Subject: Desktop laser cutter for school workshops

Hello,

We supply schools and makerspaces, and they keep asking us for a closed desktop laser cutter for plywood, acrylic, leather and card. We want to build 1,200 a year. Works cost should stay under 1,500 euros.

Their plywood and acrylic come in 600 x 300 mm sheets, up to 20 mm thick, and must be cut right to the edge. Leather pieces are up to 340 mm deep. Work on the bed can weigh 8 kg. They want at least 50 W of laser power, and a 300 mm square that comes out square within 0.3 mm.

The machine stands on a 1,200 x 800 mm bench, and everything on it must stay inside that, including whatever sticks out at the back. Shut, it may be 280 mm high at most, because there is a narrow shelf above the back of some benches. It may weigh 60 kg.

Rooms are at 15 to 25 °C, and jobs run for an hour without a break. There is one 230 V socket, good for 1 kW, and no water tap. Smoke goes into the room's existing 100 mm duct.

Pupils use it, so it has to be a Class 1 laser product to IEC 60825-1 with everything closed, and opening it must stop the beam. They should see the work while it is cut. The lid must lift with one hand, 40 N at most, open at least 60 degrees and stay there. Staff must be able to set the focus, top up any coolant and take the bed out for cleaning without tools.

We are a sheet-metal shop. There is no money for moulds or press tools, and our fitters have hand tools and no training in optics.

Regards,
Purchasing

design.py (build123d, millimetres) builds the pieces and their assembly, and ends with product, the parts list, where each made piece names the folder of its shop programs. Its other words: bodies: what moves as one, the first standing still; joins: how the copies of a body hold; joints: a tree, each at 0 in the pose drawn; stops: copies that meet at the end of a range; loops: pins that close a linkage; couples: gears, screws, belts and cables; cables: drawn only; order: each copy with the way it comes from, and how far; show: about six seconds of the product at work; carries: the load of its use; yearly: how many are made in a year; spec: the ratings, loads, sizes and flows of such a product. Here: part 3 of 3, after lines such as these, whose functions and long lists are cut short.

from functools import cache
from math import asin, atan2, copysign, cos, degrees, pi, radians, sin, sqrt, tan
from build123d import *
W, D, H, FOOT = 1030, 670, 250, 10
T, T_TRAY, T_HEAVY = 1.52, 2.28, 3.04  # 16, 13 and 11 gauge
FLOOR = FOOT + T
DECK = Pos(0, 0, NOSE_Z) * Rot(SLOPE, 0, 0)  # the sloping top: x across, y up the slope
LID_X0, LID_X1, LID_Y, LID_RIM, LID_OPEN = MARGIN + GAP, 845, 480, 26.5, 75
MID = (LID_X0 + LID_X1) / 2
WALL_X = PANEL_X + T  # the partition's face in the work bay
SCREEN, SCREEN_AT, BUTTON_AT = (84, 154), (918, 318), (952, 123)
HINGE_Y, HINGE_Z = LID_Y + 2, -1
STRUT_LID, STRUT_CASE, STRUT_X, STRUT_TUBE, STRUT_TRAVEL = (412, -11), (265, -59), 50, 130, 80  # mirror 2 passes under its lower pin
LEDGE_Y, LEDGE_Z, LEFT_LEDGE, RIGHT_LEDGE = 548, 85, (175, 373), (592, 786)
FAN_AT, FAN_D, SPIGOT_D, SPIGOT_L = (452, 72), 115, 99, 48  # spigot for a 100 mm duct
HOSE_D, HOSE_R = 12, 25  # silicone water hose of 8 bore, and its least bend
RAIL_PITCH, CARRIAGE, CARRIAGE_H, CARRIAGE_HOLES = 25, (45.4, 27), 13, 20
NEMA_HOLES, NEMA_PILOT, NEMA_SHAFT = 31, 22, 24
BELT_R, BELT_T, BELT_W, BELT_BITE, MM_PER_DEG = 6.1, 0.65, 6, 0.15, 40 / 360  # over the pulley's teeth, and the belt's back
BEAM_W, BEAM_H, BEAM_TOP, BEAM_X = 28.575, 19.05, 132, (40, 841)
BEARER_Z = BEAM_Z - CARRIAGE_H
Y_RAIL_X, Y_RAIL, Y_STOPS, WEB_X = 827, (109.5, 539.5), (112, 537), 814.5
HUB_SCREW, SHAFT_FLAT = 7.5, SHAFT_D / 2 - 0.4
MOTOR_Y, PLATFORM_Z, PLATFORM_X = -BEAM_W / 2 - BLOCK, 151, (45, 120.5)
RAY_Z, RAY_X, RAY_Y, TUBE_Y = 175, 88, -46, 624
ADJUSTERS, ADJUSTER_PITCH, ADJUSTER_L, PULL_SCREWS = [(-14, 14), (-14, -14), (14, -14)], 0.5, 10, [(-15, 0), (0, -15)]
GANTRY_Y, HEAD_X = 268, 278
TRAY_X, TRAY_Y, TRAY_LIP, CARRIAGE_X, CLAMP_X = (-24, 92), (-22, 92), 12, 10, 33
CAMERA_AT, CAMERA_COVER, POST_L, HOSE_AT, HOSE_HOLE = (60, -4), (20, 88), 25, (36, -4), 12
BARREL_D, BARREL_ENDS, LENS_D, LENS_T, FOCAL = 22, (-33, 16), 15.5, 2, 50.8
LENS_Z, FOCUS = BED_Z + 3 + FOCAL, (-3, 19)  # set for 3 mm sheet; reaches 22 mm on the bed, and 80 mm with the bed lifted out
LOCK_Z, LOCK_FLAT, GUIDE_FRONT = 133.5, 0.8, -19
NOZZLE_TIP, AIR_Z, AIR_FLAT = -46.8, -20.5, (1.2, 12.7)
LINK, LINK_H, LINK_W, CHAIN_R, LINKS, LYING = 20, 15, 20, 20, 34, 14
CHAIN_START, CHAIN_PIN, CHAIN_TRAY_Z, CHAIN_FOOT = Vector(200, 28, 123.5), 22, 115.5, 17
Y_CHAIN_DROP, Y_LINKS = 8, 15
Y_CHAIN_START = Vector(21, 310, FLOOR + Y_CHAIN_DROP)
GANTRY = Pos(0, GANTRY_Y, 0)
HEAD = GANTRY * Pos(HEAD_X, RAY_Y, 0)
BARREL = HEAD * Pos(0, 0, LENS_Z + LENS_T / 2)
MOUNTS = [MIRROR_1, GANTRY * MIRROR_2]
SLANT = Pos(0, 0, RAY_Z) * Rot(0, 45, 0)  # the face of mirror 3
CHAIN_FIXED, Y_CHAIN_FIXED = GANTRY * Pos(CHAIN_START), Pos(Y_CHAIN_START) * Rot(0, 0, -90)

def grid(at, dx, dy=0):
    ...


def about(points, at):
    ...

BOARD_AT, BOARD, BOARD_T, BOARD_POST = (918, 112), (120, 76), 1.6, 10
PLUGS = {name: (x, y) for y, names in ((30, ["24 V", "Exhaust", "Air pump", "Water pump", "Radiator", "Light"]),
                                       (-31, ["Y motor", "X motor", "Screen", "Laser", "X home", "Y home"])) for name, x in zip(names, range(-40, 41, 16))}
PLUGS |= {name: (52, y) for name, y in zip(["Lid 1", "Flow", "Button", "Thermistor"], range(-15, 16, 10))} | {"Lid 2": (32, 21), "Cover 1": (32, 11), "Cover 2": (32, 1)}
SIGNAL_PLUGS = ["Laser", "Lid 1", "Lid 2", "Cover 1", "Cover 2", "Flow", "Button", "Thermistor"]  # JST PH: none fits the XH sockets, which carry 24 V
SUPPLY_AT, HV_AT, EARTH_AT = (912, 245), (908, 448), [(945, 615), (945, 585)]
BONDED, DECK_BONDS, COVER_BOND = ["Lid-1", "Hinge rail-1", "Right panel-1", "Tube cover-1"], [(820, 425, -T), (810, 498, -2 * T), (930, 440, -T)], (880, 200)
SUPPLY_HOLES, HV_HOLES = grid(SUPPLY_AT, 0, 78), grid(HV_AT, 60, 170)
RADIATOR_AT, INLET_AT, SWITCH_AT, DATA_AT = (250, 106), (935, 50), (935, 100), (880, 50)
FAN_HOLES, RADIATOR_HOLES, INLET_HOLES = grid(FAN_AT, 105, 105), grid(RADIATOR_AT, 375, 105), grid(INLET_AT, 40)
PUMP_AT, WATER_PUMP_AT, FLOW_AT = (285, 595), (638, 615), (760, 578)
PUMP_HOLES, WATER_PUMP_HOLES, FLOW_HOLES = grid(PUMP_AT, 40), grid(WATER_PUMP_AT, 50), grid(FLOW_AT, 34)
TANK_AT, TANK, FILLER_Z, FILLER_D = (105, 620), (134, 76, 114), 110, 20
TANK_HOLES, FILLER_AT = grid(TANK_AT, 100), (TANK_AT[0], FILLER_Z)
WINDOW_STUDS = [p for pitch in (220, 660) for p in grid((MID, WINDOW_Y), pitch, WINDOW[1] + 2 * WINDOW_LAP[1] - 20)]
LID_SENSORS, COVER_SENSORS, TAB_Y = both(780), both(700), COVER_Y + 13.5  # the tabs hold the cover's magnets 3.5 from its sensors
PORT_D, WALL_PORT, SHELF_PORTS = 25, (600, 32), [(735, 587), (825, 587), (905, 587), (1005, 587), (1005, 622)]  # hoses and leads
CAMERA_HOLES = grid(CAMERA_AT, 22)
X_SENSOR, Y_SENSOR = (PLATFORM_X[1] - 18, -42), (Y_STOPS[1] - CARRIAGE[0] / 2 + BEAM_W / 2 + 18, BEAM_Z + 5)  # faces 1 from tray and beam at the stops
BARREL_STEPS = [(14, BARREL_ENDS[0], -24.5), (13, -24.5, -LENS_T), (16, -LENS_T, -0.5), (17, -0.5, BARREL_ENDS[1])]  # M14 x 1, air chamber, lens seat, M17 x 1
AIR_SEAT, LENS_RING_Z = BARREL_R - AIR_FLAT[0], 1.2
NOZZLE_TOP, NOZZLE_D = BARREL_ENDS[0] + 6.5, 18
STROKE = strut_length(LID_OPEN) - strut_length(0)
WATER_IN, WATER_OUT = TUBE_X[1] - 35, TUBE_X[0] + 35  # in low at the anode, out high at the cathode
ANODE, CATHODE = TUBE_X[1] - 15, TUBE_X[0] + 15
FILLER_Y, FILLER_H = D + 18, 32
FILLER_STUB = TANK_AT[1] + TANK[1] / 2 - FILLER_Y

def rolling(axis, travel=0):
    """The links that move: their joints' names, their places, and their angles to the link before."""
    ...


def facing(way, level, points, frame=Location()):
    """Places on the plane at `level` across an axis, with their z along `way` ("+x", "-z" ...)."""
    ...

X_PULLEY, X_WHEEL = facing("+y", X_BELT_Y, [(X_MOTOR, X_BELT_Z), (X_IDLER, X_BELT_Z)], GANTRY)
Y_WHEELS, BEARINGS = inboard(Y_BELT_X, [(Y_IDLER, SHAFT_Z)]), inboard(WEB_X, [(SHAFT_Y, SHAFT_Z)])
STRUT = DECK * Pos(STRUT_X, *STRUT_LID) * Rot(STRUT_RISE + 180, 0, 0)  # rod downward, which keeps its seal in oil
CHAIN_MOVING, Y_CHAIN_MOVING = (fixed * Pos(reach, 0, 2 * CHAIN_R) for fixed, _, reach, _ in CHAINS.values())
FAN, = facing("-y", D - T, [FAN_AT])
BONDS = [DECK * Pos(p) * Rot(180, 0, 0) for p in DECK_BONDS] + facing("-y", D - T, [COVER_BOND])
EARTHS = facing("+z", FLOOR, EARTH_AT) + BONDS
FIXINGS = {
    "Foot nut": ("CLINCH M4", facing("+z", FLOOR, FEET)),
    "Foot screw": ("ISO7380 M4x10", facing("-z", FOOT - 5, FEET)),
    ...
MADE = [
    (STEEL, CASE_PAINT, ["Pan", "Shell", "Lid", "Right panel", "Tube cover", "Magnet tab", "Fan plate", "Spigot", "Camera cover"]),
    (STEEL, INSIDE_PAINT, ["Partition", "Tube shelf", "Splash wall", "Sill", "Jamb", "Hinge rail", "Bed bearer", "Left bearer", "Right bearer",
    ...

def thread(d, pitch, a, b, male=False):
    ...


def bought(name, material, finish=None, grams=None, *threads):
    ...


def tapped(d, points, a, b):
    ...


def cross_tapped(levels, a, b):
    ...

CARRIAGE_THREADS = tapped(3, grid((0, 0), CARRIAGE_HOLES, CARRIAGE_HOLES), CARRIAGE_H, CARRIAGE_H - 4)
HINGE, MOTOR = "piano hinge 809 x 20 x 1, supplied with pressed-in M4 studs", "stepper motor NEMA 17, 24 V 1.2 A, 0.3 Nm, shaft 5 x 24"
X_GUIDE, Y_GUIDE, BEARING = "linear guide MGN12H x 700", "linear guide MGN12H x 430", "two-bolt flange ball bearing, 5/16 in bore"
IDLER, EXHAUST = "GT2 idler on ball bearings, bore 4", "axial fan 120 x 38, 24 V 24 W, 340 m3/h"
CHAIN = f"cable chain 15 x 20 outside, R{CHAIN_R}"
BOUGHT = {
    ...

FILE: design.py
    "Button": bought("metal push button 19 mm, 24 V 2 A", "stainless steel 304", "chrome", 25, thread(19, 1, (0, 0, 0), (0, 0, -14), True)),
    "Button nut": bought("panel nut M19 x 1", "brass", "chrome", None, thread(19, 1, (0, 0, 0), (0, 0, 3))),
    "Exhaust fan": bought(EXHAUST, "PBT-GF30", "black plastic", 260),
    "Fan rotor": bought(EXHAUST, "PBT-GF30", "#33333c plastic", 90),
    "Fan guard": bought("wire finger guard for a 120 mm fan", "steel", "chrome", 35),
    "Air pump": bought("diaphragm air pump 24 V 12 W", "aluminium", "aluminium", 280, *tapped(4, about(PUMP_HOLES, PUMP_AT), 0, 6)),
    "Water pump": bought("water pump 24 V 10 W, 540 l/h, with thermistor and bleed screw", "PC", "#2c4258 plastic", 450, *tapped(4, about(WATER_PUMP_HOLES, WATER_PUMP_AT), 0, 6)),

    "Water tank": bought("coolant tank 1 l", "HDPE", "black plastic", 220, *tapped(4, about(TANK_HOLES, TANK_AT), 0, 6),
                         thread(FILLER_D, 1.5, *[(0, TANK[1] / 2 + y, FILLER_Z - FLOOR) for y in (8, -2)])),
    "Filler": bought("swivel filler elbow M20 x 1.5, with seal", "PA6", "black plastic", None, thread(FILLER_D, 1.5, (0, FILLER_STUB + 9, 0), (0, FILLER_STUB, 0), True),
                     thread(FILLER_D, 1.5, (0, 0, FILLER_H - 9), (0, 0, FILLER_H), True)),
    "Filler cap": bought("screw cap M20 x 1.5, with seal", "PP", "black plastic", None, thread(FILLER_D, 1.5, (0, 0, -8), (0, 0, 0))),
    "Flow switch": bought("water flow switch 24 V 0.5 A", "PA6", "black plastic", 40, *tapped(4, about(FLOW_HOLES, FLOW_AT), 0, 6)),
    "Radiator": bought("radiator 360 with three fans 24 V 12 W, 33 W/K", "aluminium", "black paint", 1200, *tapped(4, about(RADIATOR_HOLES, RADIATOR_AT), 0, 6)),
    "Laser supply": bought("CO2 laser power supply 230 V 400 W, 30 kV 24 mA", "aluminium", "aluminium", 2300, *tapped(4, about(HV_HOLES, HV_AT), 0, 6)),
    "Motor supply": bought("enclosed power supply 230 V to 24 V 150 W", "aluminium", "aluminium", 480, *tapped(3, about(SUPPLY_HOLES, SUPPLY_AT), 0, 3)),
    "Mains inlet": bought("IEC 60320 C14 inlet with fuse, 250 V 6.3 A", "PA6", "black plastic", 25),
    "Mains switch": bought("rocker switch 250 V 10 A, snap-in 19 x 13", "PA6", "red plastic", 6),
    "Network socket": bought("RJ45 panel coupler, snap-in", "PA6", "black plastic", 8),
    "Bonding stud": bought("weld stud M4x8", "steel", None, None, thread(4, 0.7, (0, 0, 0), (0, 0, 8), True)),
    "Earth lug": bought("ring terminal M4 with toothed face", "brass"),
    "Grommet": bought("grommet for a 25 mm hole", "rubber", "black rubber"),
    "Hose grommet": bought("grommet for a 12 mm hole", "rubber", "black rubber"),
    "Light strip": bought("LED strip 24 V 6 W, self-adhesive", "silicone", "white plastic", 20),
    "Honeycomb": bought("aluminium honeycomb core with cross rods, 10 mm cells, 22 thick", "aluminium", "#b4bacb anodised", 800),
    "Laser tube": bought("sealed CO2 laser tube 55 W, 55 x 850, water cooled", "glass", "clear", 1100),
    "Anode boot": bought("silicone terminal boot, 40 kV", "silicone", "red rubber"),
    "Tube liner": bought("self-adhesive rubber strip 12 x 2.3", "rubber", "black rubber"),
    "Mirror": bought("molybdenum laser mirror 20.5 x 3", "steel", "chrome", 10),
    "Retaining ring": bought("optics retaining ring M22 x 1", "brass", None, None, thread(22, 1, (0, 0, 0), (0, 0, 4), True)),
    "Adjuster": bought("knurled fine adjusting screw M4 x 0.5 x 10", "brass", None, None, thread(4, ADJUSTER_PITCH, (0, 0, 0), (0, 0, -ADJUSTER_L), True)),
    "Head adjuster": bought("knurled thumb screw M3x8", "brass", None, None, thread(3, 0.5, (0, 0, 0), (0, 0, -8), True)),
    "Focus screw": bought("knurled thumb screw M4x12", "brass", None, None, thread(4, 0.7, (0, 0, 0), (0, 0, -12), True)),
    "X rail": bought(X_GUIDE, "steel", "blackened steel"),
    "X carriage": bought(X_GUIDE, "steel", "blackened steel", 54, *CARRIAGE_THREADS),
    "Y rail": bought(Y_GUIDE, "steel", "blackened steel"),
    "Y carriage": bought(Y_GUIDE, "steel", "blackened steel", 54, *CARRIAGE_THREADS),
    "Motor": bought(MOTOR, "steel", "black paint", 190, *tapped(3, grid((0, 0), NEMA_HOLES, NEMA_HOLES), 0, -4.5)),
    "Motor shaft": bought(MOTOR, "steel"),
    "Coupling": bought("helical beam coupling 5 to 8, 19 x 25", "aluminium", None, None, *cross_tapped([4.5], 4, 9.5), *cross_tapped([19], 2.5, 9.5)),
    "Bearing housing": bought(BEARING, "zinc"),
    "Bearing ring": bought(BEARING, "steel", None, None, *cross_tapped([9.7], 4, 6.5)),
    "X pulley": bought("GT2 pulley, 20 teeth, bore 5", "aluminium", None, None, *cross_tapped([-HUB_SCREW], 2.5, 8)),
    "Y pulley": bought("GT2 pulley, 20 teeth, bore 8", "aluminium", None, None, *cross_tapped([-HUB_SCREW], 4, 8)),
    "Idler": bought(IDLER, "aluminium"),
    "Idler race": bought(IDLER, "steel"),
    "Idler spacer": bought("spacer 8 x 4.2 x 12", "aluminium"),
    "X belt": bought("open GT2 timing belt, 6 wide, cut to 1500", "rubber", "black rubber"),
    "Y belt": bought("open GT2 timing belt, 6 wide, cut to 1040", "rubber", "black rubber"),
    "Home sensor": bought("inductive proximity sensor 8 x 8, 24 V, NPN open collector, 3 mm on all metals", "PBT-GF30", "black plastic", 5),
    **{name: bought(CHAIN, "PA6", "#6c6d76 plastic") for name in ("Fixed chain end", "Moving chain end", "Chain link", "Floor chain end", "Hung chain end", "Y chain link")},
    "Mirror O-ring": {"bought": "ORING 17x1.5"},
    "Lens O-ring": {"bought": "ORING 12x1.5"},
    "Lens ring": bought("optics retaining ring M17 x 1", "brass", None, None, thread(17, 1, (0, 0, 0), (0, 0, 4), True)),
    "Lens": bought("zinc selenide lens 15.5, focal length 50.8", "glass", "#e0a020 plastic", 2),
    "Air fitting": bought("push-in fitting M5 for 6 mm hose", "brass", "chrome", None, thread(5, 0.8, (0, 0, 0), (0, 0, -4), True)),
    "Camera": bought("USB camera module 5 V 1 W", "aluminium", "black paint", 20, *tapped(3, about(CAMERA_HOLES, CAMERA_AT), 0, 5)),
}
PIECES = {name: {"folder": name.lower().replace(" ", "_"), "material": material, "finish": finish} for material, finish, names in MADE for name in names}
PIECES["Lens barrel"]["threads"] = [thread(d, 1, (0, 0, a), (0, 0, b)) for d, a, b in BARREL_STEPS[::3]]
PIECES["Nozzle"]["threads"] = [thread(14, 1, (0, 0, NOZZLE_TOP), (0, 0, BARREL_ENDS[0] + 2), True)]
PIECES |= BOUGHT | {name: {"bought": kind} | ({"finish": "blackened steel"} if name == "Panel screw" else {}) for name, (kind, _) in FIXINGS.items()}
PIECES["Window nut"] = bought("flange nut DIN 6923 M4", "steel", "blackened steel", None, *tapped(4, [(0, 0)], 0, 4.5))  # snug on the acrylic, with a threadlocker for plastics


def named(piece, *numbers):
    """The names of a piece's copies: those numbered, or all of a fastener's."""
    return [f"{piece}-{n}" for n in numbers or range(1, len(FIXINGS[piece][1]) + 1)]


def every(*fasteners):
    return [name for fastener in fasteners for name in named(fastener)]


def at(frame, *point):
    return list((frame * Pos(*point)).position)


def way_of(place):
    return [round(v, 6) for v in place.z_axis.direction]


def put(names, *path):
    return {"put": [names] if isinstance(names, str) else names, "path": [list(move) for move in path]} if path else {"put": [names]}


def along(name, place, travel):
    return put(name, place.z_axis.direction * travel)


def laid(*names, how="wound"):
    return [{"put": [name], "in_place": how} for name in names]


def fit(*fasteners, only=None, by=()):
    """Each fastener goes in along its own axis, studs and posts from the sheet's far face; `by` is its way from there to the open."""
    steps = {}
    for fastener in fasteners:
        kind, places = FIXINGS[fastener]
        travel = (float(kind.partition("x")[2] or 8) + 1) * (-1 if kind.startswith("ST") else 1)
        for n, (name, place) in enumerate(zip(named(fastener), places), 1):
            if only is None or n in only:
                steps.setdefault((fastener, *way_of(place)), put([], place.z_axis.direction * travel, *by))["put"].append(name)
    return list(steps.values())


def group(name, steps, *path):
    return [{"group": name, "steps": steps}, put("@" + name, *path)]


def pressed(fastener, *sheets):
    names = named(fastener)
    return [[name, sheets[i * len(sheets) // len(names)], "press"] for i, name in enumerate(names)]


def hinge(name, on, place, **more):
    return {"name": name, "type": "hinge", "on": on, "moves": name, "at": list(place.position), "axis": way_of(place), **more}


def slide(name, on, moves, point, axis, ends, **more):
    return {"name": name, "type": "slide", "on": on, "moves": moves, "at": point, "axis": list(axis), "range": list(ends), **more}


def bond(n):
    return [along(name, BONDS[n - 1], 10) for name in (f"Bonding stud-{n}", f"Earth lug-{n + 2}", f"Earth nut-{n + 2}")]


def mount_steps(n):
    ahead, two, three = MOUNTS[n - 1].x_axis.direction, (2 * n - 1, 2 * n), range(3 * n - 2, 3 * n + 1)
    return [put(f"Mirror plate-{n}", UP * 45), put(named("Lock nut", *three), ahead * -5), put(named("Adjuster", *three), ahead * -11),
            put(named("Mirror spring", *two), ahead * -12), put(named("Pull screw", *two), ahead * -21),
            put(f"Mirror-{n}", ahead * -28), put(f"Retaining ring-{n}", ahead * -25)]


def chain_joints(axis, body):
    most, links = 2 * degrees(asin(LINK / 2 / CHAIN_R)), rolling(axis)
    return [hinge(name, before, place * Rot(90, 0, 0), range=[-angle, most - angle], limp=True)
            for before, (name, place, angle) in zip([body] + [name for name, _, _ in links], links)]


UP, DOWN, LEFT, RIGHT, FRONT, BACK = (Vector(v) for v in ((0, 0, 1), (0, 0, -1), (-1, 0, 0), (1, 0, 0), (0, -1, 0), (0, 1, 0)))
OFF_DECK, UP_DECK = DECK.z_axis.direction, DECK.y_axis.direction
X_RANGE = (PLATFORM_X[1] - TRAY_X[0] - HEAD_X, BEAM_X[1] - TRAY_X[1] - HEAD_X)
Y_RANGE = (Y_STOPS[0] + CARRIAGE[0] / 2 - GANTRY_Y, Y_STOPS[1] - CARRIAGE[0] / 2 - GANTRY_Y)
LINK_NAMES, Y_LINK_NAMES = named("Chain link", *range(1, LINKS + 1)), named("Y chain link", *range(1, Y_LINKS + 1))
WINDOW_STUD_NAMES = named("Window stud", *range(1, len(WINDOW_STUDS) + 1))
BED_BARS = named("Long bed bar", 1, 2) + named("Short bed bar", 1, 2)

BODIES = {
    "frame": [],
    "lid": ["Lid-1", "Window-1", "Lid leaf-1", "Magnet-1", "Magnet-2", "Strut pin-2", "Lid stiffener-1", "Lid block-1",
            "Bonding stud-1", "Earth lug-3", "Earth nut-3", *WINDOW_STUD_NAMES, *every("Lid hinge nut", "Window nut")],
    "strut": ["Strut tube-1"],
    "rod": ["Strut rod-1"],
    "fan": ["Fan rotor-1"],
    "y motor": ["Motor shaft-2", "Coupling-1", "Cross shaft-1", *named("Bearing ring", 1, 2), *named("Y pulley", 1, 2), *named("Shaft set screw")],
    "left idler": ["Idler-2"],
    "right idler": ["Idler-3"],
    "gantry": ["Beam-1", "X rail-1", "Motor bracket-1", "Motor-1", "End bracket-1", "Idler race-1", "X belt-1", "Spacer block-2", "Home sensor-1",
               "Chain arm-1", "Hung chain end-1", *named("Pull screw", 3, 4), *named("Lock nut", 4, 5, 6),
               "Mirror bracket-2", "Mirror plate-2", "Mirror-2", "Retaining ring-2", *named("Mirror spring", 3, 4), *named("Adjuster", 4, 5, 6),
               *named("Y carriage", 1, 2), *named("Belt clamp", 2, 3), *named("Clamp plate", 2, 3), "Chain tray-1", "Fixed chain end-1", *LINK_NAMES[:LYING],
               *every("X rail screw", "Beam screw", "Y clamp screw", "X motor screw", "Bracket screw", "End screw", "X idler bolt", "X sensor screw",
                      "Chain tray screw", "Fixed end screw", "Fixed end nut", "Mirror 2 screw", "Mirror 2 nut", "Arm screw", "Hung end screw", "Hung end nut")],
    "x motor": ["Motor shaft-1", "X pulley-1", "X pulley set screw-1"],
    "x idler": ["Idler-1"],
    "head": ["X carriage-1", "Head tray-1", "Head block-1", "Mirror-3", "Mirror cap-1", "Mirror O-ring-1", *named("Head adjuster", 1, 2, 3),
             "Barrel guide-1", "Belt clamp-1", "Clamp plate-1", "Moving chain end-1", "Camera-1", "Camera cover-1", "Hose grommet-1",
             *every("Tray screw", "Tray washer", "X clamp screw", "Head screw", "Camera post", "Camera screw", "Camera cover screw", "Moving end screw", "Moving end nut")],
    "focus screw": ["Focus screw-1"],
    "barrel": ["Lens barrel-1", "Lens-1", "Lens O-ring-1", "Lens ring-1", "Nozzle-1", "Air fitting-1"],
    **{name: [link] for (name, _, _), link in zip(rolling("x") + rolling("y"), LINK_NAMES[LYING:] + Y_LINK_NAMES)},
}

WELDS = [("Partition-1", "Pan-1"), ("Bed bearer-1", "Pan-1"), ("Bed bearer-2", "Pan-1"), ("Splash wall-1", "Pan-1"),
         ("Tube shelf-1", "Pan-1"), ("Shell-1", "Pan-1"), ("Spigot-1", "Fan plate-1"),
         *[(name, "Shell-1") for name in ("Sill-1", "Jamb-1", "Jamb-2", "Hinge rail-1")], ("Case block-1", "Jamb-1"), ("Case block-1", "Pan-1"),
         *[(name, "Lid-1") for name in ("Lid block-1", "Lid stiffener-1", *WINDOW_STUD_NAMES)], ("Lid block-1", "Lid stiffener-1"),
         *[(name, "Tube cover-1") for name in named("Magnet tab", 1, 2)],
         *[(name, "Right panel-1") for name in named("Screen stud", 1, 2, 3, 4) + named("Panel hook", 1, 2)], *zip(named("Bonding stud", 1, 2, 3, 4), BONDED)]
JOINS = [
    *[[a, b, "weld"] for a, b in WELDS],  # stitch welds; spot welds on laps; studs by capacitor discharge
    *pressed("Foot nut", "Pan-1"), *pressed("Board post", "Pan-1"), *pressed("Earth stud", "Pan-1"), *pressed("Bearer nut", "Left bearer-1", "Right bearer-1"),
    *pressed("Ledge nut", "Pump ledge-1", "Tank ledge-1"), *pressed("Cover nut", "Tube shelf-1"), *pressed("Shelf nut", "Tube shelf-1"),
    *pressed("Panel nut", "Partition-1"), *pressed("Bearing nut", "Left bearer-1", "Right bearer-1"), *pressed("Mirror 2 nut", "Motor bracket-1"),
    *pressed("Camera post", "Head tray-1"),
    *[[name, "Lid-1", "glue"] for name in ("Magnet-1", "Magnet-2")], ["Light strip-1", "Tube shelf-1", "glue"],  # foam tape, drawn without its thickness
    *[[name, "Sill-1", "glue"] for name in ("Bumper-1", "Bumper-2", "Lid sensor-1", "Lid sensor-2")],
    *[[name, "Tube shelf-1", "glue"] for name in ("Cover sensor-1", "Cover sensor-2")],
    ["Magnet-3", "Magnet tab-1", "glue"], ["Magnet-4", "Magnet tab-2", "glue"],
    ["Anode boot-1", "Laser tube-1", "glue"],  # filled with silicone over the lead's joint
    *[[name, "Honeycomb-1", "glue"] for name in BED_BARS],
    ["Short bed bar-1", "Bed bearer-2", "rests"], ["Short bed bar-2", "Bed bearer-1", "rests"],
    *[[f"Tube liner-{n}", name, "clamp"] for n in (1, 2) for name in (f"Tube cap-{n}", f"Tube saddle-{n}")],
    *[[f"Tube liner-{n}", "Laser tube-1", "glue"] for n in (1, 2)],
    ["Mains switch-1", "Shell-1", "snap"], ["Network socket-1", "Shell-1", "snap"], ["Hose grommet-1", "Head tray-1", "snap"],
    *[[f"Grommet-{n}", "Partition-1" if n == 1 else "Tube shelf-1", "snap"] for n in range(1, 7)],
    *[[a, b, "linked"] for a, b in zip(["Fixed chain end-1"] + LINK_NAMES, LINK_NAMES[:LYING])],  # hinged like the rest, but they never leave the tray
]

JOINTS = [
    hinge("lid", "frame", facing("-x", MID, [(HINGE_Y, HINGE_Z)], DECK)[0], range=[0, LID_OPEN], holds_by=["Strut rod-1", "Strut tube-1"]),
    hinge("strut", "lid", STRUT * Rot(0, 90, 0)),
    slide("rod", "strut", "rod", at(STRUT, 0, STRUT_TUBE - 3), STRUT.y_axis.direction, (STROKE - STRUT_TRAVEL, STROKE)),
    hinge("fan", "frame", FAN * Pos(0, 0, 21)),
    # motors, pulleys and idlers turn only as far as their slide goes: 9.5 turns in y and 15 in x; they have no range of their own
    hinge("y motor", "frame", BEARINGS[1], holds_by=["Motor shaft-2", "Motor-2"]),
    hinge("left idler", "frame", Y_WHEELS[0] * Rot(180, 0, 0)),
    hinge("right idler", "frame", Y_WHEELS[1]),
    slide("y", "frame", "gantry", [Y_RAIL_X, GANTRY_Y, BEARER_Z + 5], BACK, Y_RANGE),
    hinge("x motor", "gantry", X_PULLEY, holds_by=["Motor shaft-1", "Motor-1"]),
    hinge("x idler", "gantry", X_WHEEL),
    slide("x", "gantry", "head", at(HEAD, CARRIAGE_X, -RAY_Y, BEAM_TOP + 5), RIGHT, X_RANGE),
    {"name": "focus screw", "type": "screw", "on": "head", "moves": "focus screw", "at": at(HEAD, 0, GUIDE_FRONT + 4, LOCK_Z), "axis": list(FRONT), "pitch": 0.7,
     "range": [0, 13 * 360], "comes_out": True},
    slide("focus", "head", "barrel", at(HEAD, 0, 0, LOCK_Z), UP, FOCUS, after={"focus screw": 120}, holds_by=["Focus screw-1", "Lens barrel-1"]),  # with the nozzle off and the screw two turns out, the barrel drops out with its lens
    *chain_joints("x", "gantry"), *chain_joints("y", "frame"),
]

OUT = UP * 220
ORDER = [  # all welds, studs and clinch nuts come before the powder coat, though some stand later in this list
    put("Pan-1"), *fit("Foot nut", "Board post", "Earth stud"), put(named("Bed bearer", 1, 2), UP * 250),
    # the bearers are swung in through the lid's opening after the coat; here they go in before the shell
    *[step for name, pair, four in (("Left bearer", [1, 2], range(1, 5)), ("Right bearer", [3, 4], range(5, 9)))
      for step in group(name, [put(f"{name}-1"), *fit("Bearing nut", only=pair), *fit("Bearer nut", only=four)], UP * 250)], *fit("Bearer screw"),
    *group("partition", [put("Partition-1"), *fit("Panel nut")], UP * 250), put("Splash wall-1", UP * 250),
    *group("shelf", [put("Tube shelf-1"), *fit("Cover nut", "Shelf nut")], UP * 130),
    *group("shell", [put("Shell-1"), put("Sill-1", BACK * 30), put(["Jamb-1", "Jamb-2", "Hinge rail-1"], OFF_DECK * -50),
                     put("Case block-1", OFF_DECK * -20), *bond(2)], UP * 250),
    put(named("Foot", 1, 2, 3, 4), DOWN * 12), *fit("Foot screw"),
    put("Grommet-1", RIGHT * 20, FRONT * 250, OUT), put(named("Grommet", *range(2, 7)), UP * 50, LEFT * 30, BACK * 110),
    put(["Mains inlet-1", "Mains switch-1", "Network socket-1"], BACK * 30), *fit("Inlet screw"), *fit("Inlet nut", by=[FRONT * 250, OUT]),
    put(named("Earth lug", 1, 2), UP * 15, LEFT * 50, FRONT * 250, OUT), *fit("Earth nut", only=[1, 2], by=[UP * 5, LEFT * 50, FRONT * 250, OUT]),
    put("Floor chain end-1", UP * 100, RIGHT * 60, OUT), *fit("Floor end screw", by=[UP * 100, RIGHT * 60, OUT]), *fit("Floor end nut"),
    put("Motion board-1", OUT), *fit("Board screw"), put("Radiator-1", FRONT * 31, LEFT * 60, OUT), *fit("Radiator screw"),
    put("Laser supply-1", UP * 40, FRONT * 110, OUT), put("Motor supply-1", UP * 240), *fit("Supply screw", "Motor supply screw"),
    put("Water tank-1", RIGHT * 120, FRONT * 250, UP * 240), *fit("Tank screw"), put("Filler-1", BACK * 20), put("Filler cap-1", UP * 10),
    put(["Exhaust fan-1", "Fan rotor-1"], FRONT * 250, UP * 240), put("Fan guard-1", FRONT * 250, UP * 240),
    *group("fan plate", [put("Fan plate-1"), put("Spigot-1", BACK * 30)], BACK * 30), *fit("Fan screw"), *fit("Fan nut", by=[FRONT * 250, OUT]),
    *group("pump ledge", [put("Pump ledge-1"), *fit("Ledge nut", only=[1, 2]), put("Air pump-1", UP * 30), *fit("Pump screw", only=[1, 2])], FRONT * 250, OUT),
    *group("tank ledge", [put("Tank ledge-1"), *fit("Ledge nut", only=[3, 4]), put("Water pump-1", UP * 30), *fit("Pump screw", only=[3, 4]),
                          put("Flow switch-1", DOWN * 30), *fit("Flow switch screw")], FRONT * 250, OUT),
    *fit("Ledge screw"), put("Light strip-1", FRONT * 130, OUT),
    *group("bed", [put("Honeycomb-1"), *[put(name, way * 30) for name, way in zip(BED_BARS, (FRONT, BACK, RIGHT, LEFT))]], UP * 150, FRONT * 72, OUT),

    *[step for n, way, screws in ((1, RIGHT, range(1, 6)), (2, LEFT, range(6, 11))) for step in (
        put([f"Y rail-{n}", f"Y carriage-{n}"], UP * 20, FRONT * 10, way * 80, FRONT * 60, OUT), *fit("Y rail screw", only=screws, by=[UP * 10, way * 80, FRONT * 70, OUT]))],
    *group("cross shaft", [put("Cross shaft-1"), put("Y pulley-1", LEFT * 40), put("Y pulley-2", RIGHT * 50),
                           put(["Bearing housing-1", "Bearing ring-1"], LEFT * 20), put(["Bearing housing-2", "Bearing ring-2"], RIGHT * 30),
                           put("Coupling-1", RIGHT * 12), *fit("Shaft set screw", only=range(1, 6))], UP * 40, BACK * 40, OUT),
    *fit("Bearing screw", by=[UP * 40, BACK * 60, OUT]), put(["Motor-2", "Motor shaft-2"], RIGHT * 25, BACK * 30, OUT),
    *fit("Y motor screw", by=[BACK * 45, OUT]), *fit("Shaft set screw", only=[6], by=[BACK * 10, OUT]),

    put(named("Idler spacer", 1, 2), UP * 40, FRONT * 120, OUT), *[put([f"Idler-{n}", f"Idler race-{n}"], UP * 40, FRONT * 120, OUT) for n in (2, 3)],
    *fit("Y idler bolt", "Y idler nut", by=[UP * 40, FRONT * 120, OUT]), *laid("Y belt-1", "Y belt-2"),
    put("Home sensor-2", UP * 20, FRONT * 120, OUT), *fit("Y sensor screw", by=[UP * 20, RIGHT * 40, FRONT * 120, OUT]),
    *group("gantry", [
        put("Beam-1"), put("X rail-1", UP * 20), *fit("X rail screw"), put("X carriage-1", RIGHT * 570),
        put("Spacer block-2", FRONT * 20),
        *group("x drive", [put("Motor bracket-1"), *fit("Mirror 2 nut"), put("Home sensor-1", UP * 20), *fit("X sensor screw"),
                           put(["Motor-1", "Motor shaft-1"], FRONT * 60), *fit("X motor screw"),
                           put("X pulley-1", BACK * 25), *fit("X pulley set screw")], FRONT * 30), *fit("Bracket screw"),
        put("End bracket-1", RIGHT * 30), *fit("End screw"), put(["Idler-1", "Idler race-1"], UP * 30), *fit("X idler bolt"), *laid("X belt-1"),
        put("Chain tray-1", BACK * 30), *fit("Chain tray screw"), put("Fixed chain end-1", UP * 30), *fit("Fixed end screw", "Fixed end nut"),
        *group("head", [put("Head tray-1"), *fit("Camera post"), put("Head block-1", UP * 20), put("Barrel guide-1", DOWN * 20), *fit("Head screw"),
                        *[along(name, SLANT, 15) for name in ("Mirror O-ring-1", "Mirror-3", "Mirror cap-1", named("Head adjuster", 1, 2, 3))],
                        put("Camera-1", UP * 40), *fit("Camera screw"), put("Moving chain end-1", UP * 20), *fit("Moving end screw", "Moving end nut")], UP * 50),
        *fit("Tray washer", "Tray screw"), put("Belt clamp-1", FRONT * 8, LEFT * 3, FRONT * 30), put("Clamp plate-1", FRONT * 30), *fit("X clamp screw"),
        put("Hose grommet-1", UP * 30), put("Camera cover-1", UP * 20), *fit("Camera cover screw"),
        *laid(*LINK_NAMES, how="threaded"),  # the links come snapped together, and the chain is laid in whole
        *group("barrel", [put("Lens barrel-1"), *[put(name, UP * 20) for name in ("Lens-1", "Lens O-ring-1", "Lens ring-1")],
                          put("Nozzle-1", DOWN * 8), put("Air fitting-1", RIGHT * 8)], DOWN * 25),
        put("Focus screw-1", FRONT * 13), put("Mirror bracket-2", UP * 20), *fit("Mirror 2 screw"), *mount_steps(2)], UP * 5, FRONT * 35, OUT),
    # the gantry is set down and screwed on in front of the strut's block; here it stands under it
    *fit("Beam screw", only=range(1, 5), by=[BACK * 35, OUT]), *fit("Beam screw", only=range(5, 9), by=[OUT]),
    *group("chain arm", [put("Chain arm-1"), put("Hung chain end-1", DOWN * 20), *fit("Hung end screw", "Hung end nut")],
           UP * 5, BACK * 120, RIGHT * 3, UP * 70, RIGHT * 60, OUT),
    *fit("Arm screw"), *laid(*Y_LINK_NAMES, how="threaded"),
    *[put(f"{piece}-{n}", way * 60, BACK * 80, OUT) for piece in ("Belt clamp", "Clamp plate") for n, way in ((2, RIGHT), (3, LEFT))], *fit("Y clamp screw"),
    put("Spacer block-1", UP * 120), put("Mirror bracket-1", UP * 100), *fit("Mirror 1 screw"), *mount_steps(1),
    *fit("Holder post"), put(named("Post nut"), UP * 72), put(named("Height nut"), UP * 60), put(named("Tube saddle", 1, 2), UP * 70, BACK * 100),
    *group("tube", [put("Laser tube-1"), *laid("Tube liner-1", "Tube liner-2")], UP * 120), put("Anode boot-1", UP * 15, BACK * 100),
    put(named("Tube cap", 1, 2), UP * 31, BACK * 100), *fit("Holder nut"),
    put(named("Cover sensor", 1, 2), DOWN * 5, BACK * 110),
    *group("tube cover", [put("Tube cover-1"), put(named("Magnet tab", 1, 2), DOWN * 20), *bond(4),
                          put(named("Magnet", 3, 4), FRONT * 10)], BACK * 100), *fit("Cover screw"),
    *group("panel", [put("Right panel-1"), put(named("Screen stud", 1, 2, 3, 4) + named("Panel hook", 1, 2), OFF_DECK * -10), *bond(3),
                     put("Touchscreen-1", OFF_DECK * -20), *fit("Screen nut"),
                     put("Button-1", OFF_DECK * 32), put("Button nut-1", OFF_DECK * -30)], UP_DECK * -10, OFF_DECK * 60), *fit("Panel screw"),
    put(["Bumper-1", "Bumper-2", "Lid sensor-1", "Lid sensor-2"], UP * 10),
    # hinge nuts, strut and pane are fitted with the lid raised; here it stays shut, so they go in before it or through its opening
    put(["Strut tube-1", "Strut rod-1"], UP * 80), put("Strut pin-1", RIGHT * 30, OUT),
    *group("lid", [put("Lid-1"), put(["Lid stiffener-1", *WINDOW_STUD_NAMES], OFF_DECK * -40), put("Lid block-1", OFF_DECK * -40),
                   *bond(1), put(["Magnet-1", "Magnet-2"], BACK * 10),
                   put(["Lid leaf-1", "Case leaf-1"], UP_DECK * 20), *fit("Lid hinge nut", by=[OFF_DECK * -30])], UP_DECK * -9, OFF_DECK * 60),
    *[step for three, way in (([1, 2, 3], RIGHT), ([4, 5, 6], LEFT)) for step in fit("Case hinge nut", only=three, by=[DOWN * 28, way * 70, FRONT * 150, UP * 60])],
    put("Strut pin-2", RIGHT * 100, UP_DECK * -60, UP * 80), put("Window-1", OFF_DECK * -12), *fit("Window nut"),
]


def cable(d, finish, *stops):
    """A cable through points of the frame, or through (body, point)."""
    stops = [stop if isinstance(stop[0], str) else ("frame", stop) for stop in stops]
    points = [Vector(point) for _, point in stops]
    ways = [(p - a) * (p - a).length + (b - p) * (b - p).length for a, p, b in zip(points[:1] + points, points, points[1:] + points[-1:])]
    return {"d": d, "finish": finish, "through": [[body, list(p), list(way.normalized())] for (body, _), p, way in zip(stops, points, ways)]}


def hose(*corners):
    """A water hose in straights and bends of its least radius."""
    path = FilletPolyline(*corners, radius=HOSE_R).wire()
    runs = [run for run in path.order_edges() if run.length > HOSE_D / 2]
    stops = [(path, 0), *[(run, u) for run in runs for u in (0, 0.5)][1:], (path, 1)]
    return {"d": HOSE_D, "finish": HOSE, "through": [["frame", list(run @ u), list(run % u)] for run, u in stops]}


def leads(plug, *stops, cores=2):
    """One lead for each pin of a plug of the board."""
    stops = [stop if isinstance(stop[0], str) else ("frame", stop) for stop in (socket(plug, 0), socket(plug, 30), *stops)]
    d, pitch = (1.3, 2) if plug in SIGNAL_PLUGS else (1.6, 2.5)
    aside = [Vector(pitch / 2 * (cores - 1), 0, 0)] * 2 + [Vector(0.6, 0.6, 0.6)] * (len(stops) - 2)
    return [cable(d, finish, *[(body, Vector(p) + step * (2 * i / (cores - 1) - 1)) for (body, p), step in zip(stops, aside)])
            for i, finish in enumerate((RED, BLACK, BLUE, "grey plastic")[:cores])]


def socket(plug, above):
    return (BOARD_AT[0] + PLUGS[plug][0], BOARD_AT[1] + PLUGS[plug][1], FOOT + BOARD_POST + BOARD_T + above)


def on(body, frame, *points):
    return [(body, at(frame, *point)) for point in points]


RED, BLACK, BROWN, BLUE, GREEN, HOSE = "red plastic", "black plastic", "brown plastic", "blue plastic", "green plastic", "#7fb2dc plastic"
TO_REAR = [(856, 170, 50), (856, 570, 36), (WALL_X + T + 6, *WALL_PORT), (WALL_X - 10, *WALL_PORT)]
TO_LEFT = [(200, 574, 34), (60, 573, 30)]
TO_GANTRY = [*TO_LEFT, (Y_CHAIN_START.X, 540, 22), at(Y_CHAIN_FIXED, -25, 0, 0), *[(name, at(place, LINK / 2, 0)) for name, place, _ in rolling("y")],
             *on("gantry", Y_CHAIN_MOVING, (-25, 0, 0)), *on("gantry", GANTRY, (22, 26, 80), (26, 26, 128))]
TO_HEAD = [*on("gantry", GANTRY, (50, 28, 140), (130, CHAIN_START.Y, 130), CHAIN_START), *[(name, at(place, LINK / 2, 0)) for name, place, _ in rolling("x")],
           *on("head", HEAD, (4, 74, 163), (-13, 60, 158), (0, 42, 156), (30, 30, 156))]
TO_SILL = [*TO_REAR, (843, 560, 20), (843, 80, 20), (840, 50, 20), (835, 12, 40), (835, 12, 165)]
TO_COVER = [*TO_REAR, (805, 606, 50), (795, 606, 95), (750, 606, 106), (733, 594.5, 122), (733, 594.5, 148), (720, 572, 175)]
SCREEN_BACK = at(DECK, *SCREEN_AT, -T - 18)
CABLES = [
    # mains: live through the switch to both supplies, neutral, and earth to the case's stud
    cable(2.6, BROWN, (928, 650, 50), (925, 630, 75), (931, 640, 100), (931, 653, 100)),
    cable(2.6, BROWN, (939, 653, 100), (939, 630, 98), (893, 575, 50), (883, 551.5, 40)),
    cable(2.6, BLUE, (942, 650, 50), (925, 610, 45), (893, 551.5, 40)),
    cable(2.6, GREEN, (935, 650, 58), (932, 630, 40), at(EARTHS[0], -5, 0, 1)),
    cable(2.6, GREEN, at(EARTHS[1], -5, 0, 1), (920, 580, 30), (903, 551.5, 40)),
    *[cable(2.6, finish, (x, 551.5, 40), (x + 10, 562, z), (959, 558, z), (959, 345, z), (x + 47, 334, z), (x + 37, 324.5, 25))
      for x, z, finish in ((883, 20, BROWN), (893, 24, BLUE), (903, 28, GREEN))],
    # lid, right panel and tube cover each have an earth wire with a loop of slack; wires that share a stud are drawn to one lug
    cable(2.6, GREEN, ("lid", at(EARTHS[2], 0, -5, 1)), *on("lid", DECK, (822, 434, -22), (824, 450, -40)), at(DECK, 822, 485, -62), at(DECK, 812, 510, -35), at(EARTHS[3], 0, -5, 1)),
    cable(2.6, GREEN, at(EARTHS[4], 5, 0, 1), (955, 460, 205), (959, 500, 165), (959, 545, 110), (955, 568, 40), at(EARTHS[1], 0, -5, 1)),
    cable(2.6, GREEN, at(EARTHS[5], 5, 0, 1), (890, 660, 170), (892, 650, 146), (897, 620, 141), (903, 594, 146), (905, 592, 125), (940, 598, 45), at(EARTHS[1], 0, 5, 1)),
    # the tube's 40 kV lead, and its return
    cable(6, RED, (940, 551.5, 100), (925, 580, 105), (908, 587, 135), (925, 592, 205), (955, 615, 232), (ANODE, TUBE_Y, 218), (ANODE, TUBE_Y, RAY_Z + 24)),
    cable(2.6, BLACK, (885, 551.5, 100), (890, 580, 105), (900, 587, 135), (850, 572, 160), (200, 572, 160), (CATHODE, 605, 212), (CATHODE, TUBE_Y, RAY_Z + 24)),
    # water: tank, pump, radiator, tube, flow switch, tank; each hose goes over its barb under a spring clip, and is drawn to the barb's tip
    hose((188, 606, FLOOR + 14), (260, 610, 20), (*WATER_PUMP_AT, 20), (*WATER_PUMP_AT, LEDGE_Z - 14)),
    hose((692, 585, 101), (713, 585, 101), (746, 587, 150), (782, 573.5, 150), (965, 573.5, 150), (994, 587, 150),
         (1014.5, 587, 119), (1014.5, 587, 76), (1014.5, 464, 76)),
    hose((1014.5, 464, 136), (1014.5, 485, 136), (995, 560, 105), (*SHELF_PORTS[4], 105), (1005, 624, RAY_Z - 7),
         (1005, 572.8, RAY_Z - 7), (WATER_IN, 572.8, RAY_Z - 7), (WATER_IN, TUBE_Y - 26, RAY_Z - 7)),
    hose((WATER_OUT, TUBE_Y, RAY_Z + 28), (WATER_OUT, TUBE_Y, 229), (790, TUBE_Y, 229), (825, 595, 229), (825, 578, 68.5), (796, 578, 68.5)),
    hose((724, 578, 68.5), (700, 578, 68.5), (640, 586, 20), (260, 588, 20), (188, 592, FLOOR + 14)),
    # air: pump, both chains, barrel
    cable(6, BLACK, (227, 595, 107), (195, 582, 104), (160, 573, 92), *TO_GANTRY[1:], *TO_HEAD, *on("head", HEAD, (HOSE_AT[0], 6, 163), (*HOSE_AT, 145)),
          *on("barrel", BARREL, (42, -2, AIR_Z + 8), (AIR_SEAT + 14, 0, AIR_Z))),
    # 24 V and signals
    *leads("24 V", (880, 158, 40), (880, 165.5, 28)),
    *leads("Exhaust", *TO_REAR, (540, 600, 32), (511.5, 640, 30)),
    *leads("Air pump", *TO_REAR, (385, 600, 32), (380, 600, 95), (317, 600, 107)),
    *leads("Water pump", *TO_REAR, (585, 610, 32), (585, 620, 95), (600, 625, 100)),
    *leads("Thermistor", *TO_REAR, (582, 620, 32), (582, 640, 95), (600, 642, 100)),
    *leads("Flow", *TO_REAR, (765, 590, 40), (*FLOW_AT, LEDGE_Z - T - 24)),
    *leads("Radiator", (965, 200, 60), (976.5, 228, 51)),
    *leads("Light", *TO_REAR, (835, 560, 60), (835, 558, 200), (MID + 300, 563.5, 215)),
    *leads("Lid 1", *TO_SILL, (836, 35, 175), (836, 36, 188), (829, 21, 190), (LID_SENSORS[1] + 14, 15, 188)),
    *leads("Lid 2", *TO_SILL, (780, 12, 174), (60, 12, 174), (45, 35, 175), (45, 36, 188), (52, 21, 190), (LID_SENSORS[0] - 14, 15, 188)),
    *leads("Cover 1", *TO_COVER, (650, 571, 225), (210, 571, 232), (COVER_SENSORS[0] + 14, 585, 243)),
    *leads("Cover 2", *TO_COVER, (722, 572, 225), (COVER_SENSORS[1] + 14, 585, 243)),
    *leads("Y home", *TO_REAR, *TO_LEFT, (55, 573, 105), (59.5, Y_SENSOR[0] + 9, Y_SENSOR[1]), cores=3),
    *leads("Y motor", (875, 72, 60), (870, 66, 85), cores=4),
    *leads("X motor", *TO_REAR, *TO_GANTRY, *on("gantry", GANTRY, (34, 5, 143), (38, -45, 138), (78, -58, 128)), cores=4),
    *leads("X home", *TO_REAR, *TO_GANTRY, *on("gantry", GANTRY, (52, 16, 144), (96, -12, 156), (97, -38, 155)), cores=3),
    *leads("Laser", (900, 200, 60), (900, 344.5, 70), cores=4),
    *leads("Screen", (905, 200, 150), SCREEN_BACK, cores=4),
    *leads("Button", (950, 120, 120), at(DECK, *BUTTON_AT, -30)),
    cable(3.5, BLACK, SCREEN_BACK, (870, 300, 150), (856, 335, 70), *TO_REAR[1:], *TO_GANTRY, *TO_HEAD, *on("head", HEAD, (55, 22, 156), (CAMERA_AT[0], 10, 156))),
    cable(5, BLUE, SCREEN_BACK, (870, 310, 150), (856, 350, 70), (856, 570, 55), (DATA_AT[0], 625, 50), (DATA_AT[0], D - 28, DATA_AT[1])),
]


def cutting(step, steps=48):
    x, y = 150 * (1 - cos(2 * pi * step / steps)), 100 * sin(2 * pi * step / steps)
    links = {name: angle - rest for axis, travel in (("x", x), ("y", y)) for (name, _, angle), (_, _, rest) in zip(rolling(axis, travel), rolling(axis))}
    return {"move": {"x motor": x / MM_PER_DEG, "y motor": y / MM_PER_DEG, "fan": 50 * step, **links}, "seconds": 4 / steps, "steady": True}


product = {
    "name": "Desktop CO2 laser cutter",
    "yearly": 1200,
    "pieces": PIECES,
    "bodies": BODIES,
    "joins": JOINS,
    "joints": JOINTS,
    "stops": [{"joint": "lid", "at": 0, "between": ["Lid-1", "Bumper-1"]}, {"joint": "lid", "at": LID_OPEN, "between": ["Strut rod-1", "Strut tube-1"]},
              *[{"joint": "x", "at": end, "between": ["Head tray-1", stop]} for end, stop in zip(X_RANGE, ("Motor bracket-1", "End bracket-1"))],
              *[{"joint": "y", "at": end, "between": ["Y carriage-2", "Right bearer-1"]} for end in Y_RANGE]],
    "loops": [{"between": ["rod", "frame"], "at": at(DECK, STRUT_X, *STRUT_CASE), "axis": list(RIGHT)},
              {"between": [f"x link {LINKS}", "head"], "at": list(CHAIN_MOVING.position), "axis": list(BACK)},
              {"between": [f"y link {Y_LINKS}", "gantry"], "at": list(Y_CHAIN_MOVING.position), "axis": list(RIGHT)}],
    "couples": [{"follows": "x idler", "drive": "x motor", "between": ["Idler-1", "X pulley-1"], "belt": "X belt-1"},
                {"follows": "left idler", "drive": "y motor", "between": ["Idler-2", "Y pulley-1"], "belt": "Y belt-1"},
                {"follows": "right idler", "drive": "y motor", "between": ["Idler-3", "Y pulley-2"], "belt": "Y belt-2"},
                {"follows": "x", "drive": "x motor", "ratio": MM_PER_DEG, "between": ["Belt clamp-1", "X pulley-1"], "belt": "X belt-1"},
                {"follows": "y", "drive": "y motor", "ratio": MM_PER_DEG, "between": ["Belt clamp-3", "Y pulley-2"], "belt": "Y belt-2"}],
    "cables": CABLES,
    "order": ORDER,
    "show": [{"move": {"lid": LID_OPEN}, "seconds": 1}, {"move": {"lid": 0}, "seconds": 1}, {"light": True, "seconds": 0.3}, *[cutting(step) for step in range(1, 49)]],
    "spec": {"size": [W, D + 2 * T + SPIGOT_L, H], "grams": 50000, "volts": 230, "watts": 600,
             "mates": [["Motor bracket-1", "NEMA 17"], ["Partition-1", "NEMA 17"]],
             "flows": [{"of": "air", "bar": 0.3, "in": at(BARREL, AIR_SEAT + 6, 0, AIR_Z), "out": at(BARREL, 0, 0, NOZZLE_TIP + 4), "bore": 2}]},  # 0.3 bar with the jet blocked
    "carries": [{"on": ["Honeycomb-1"], "newtons": 100}],
}
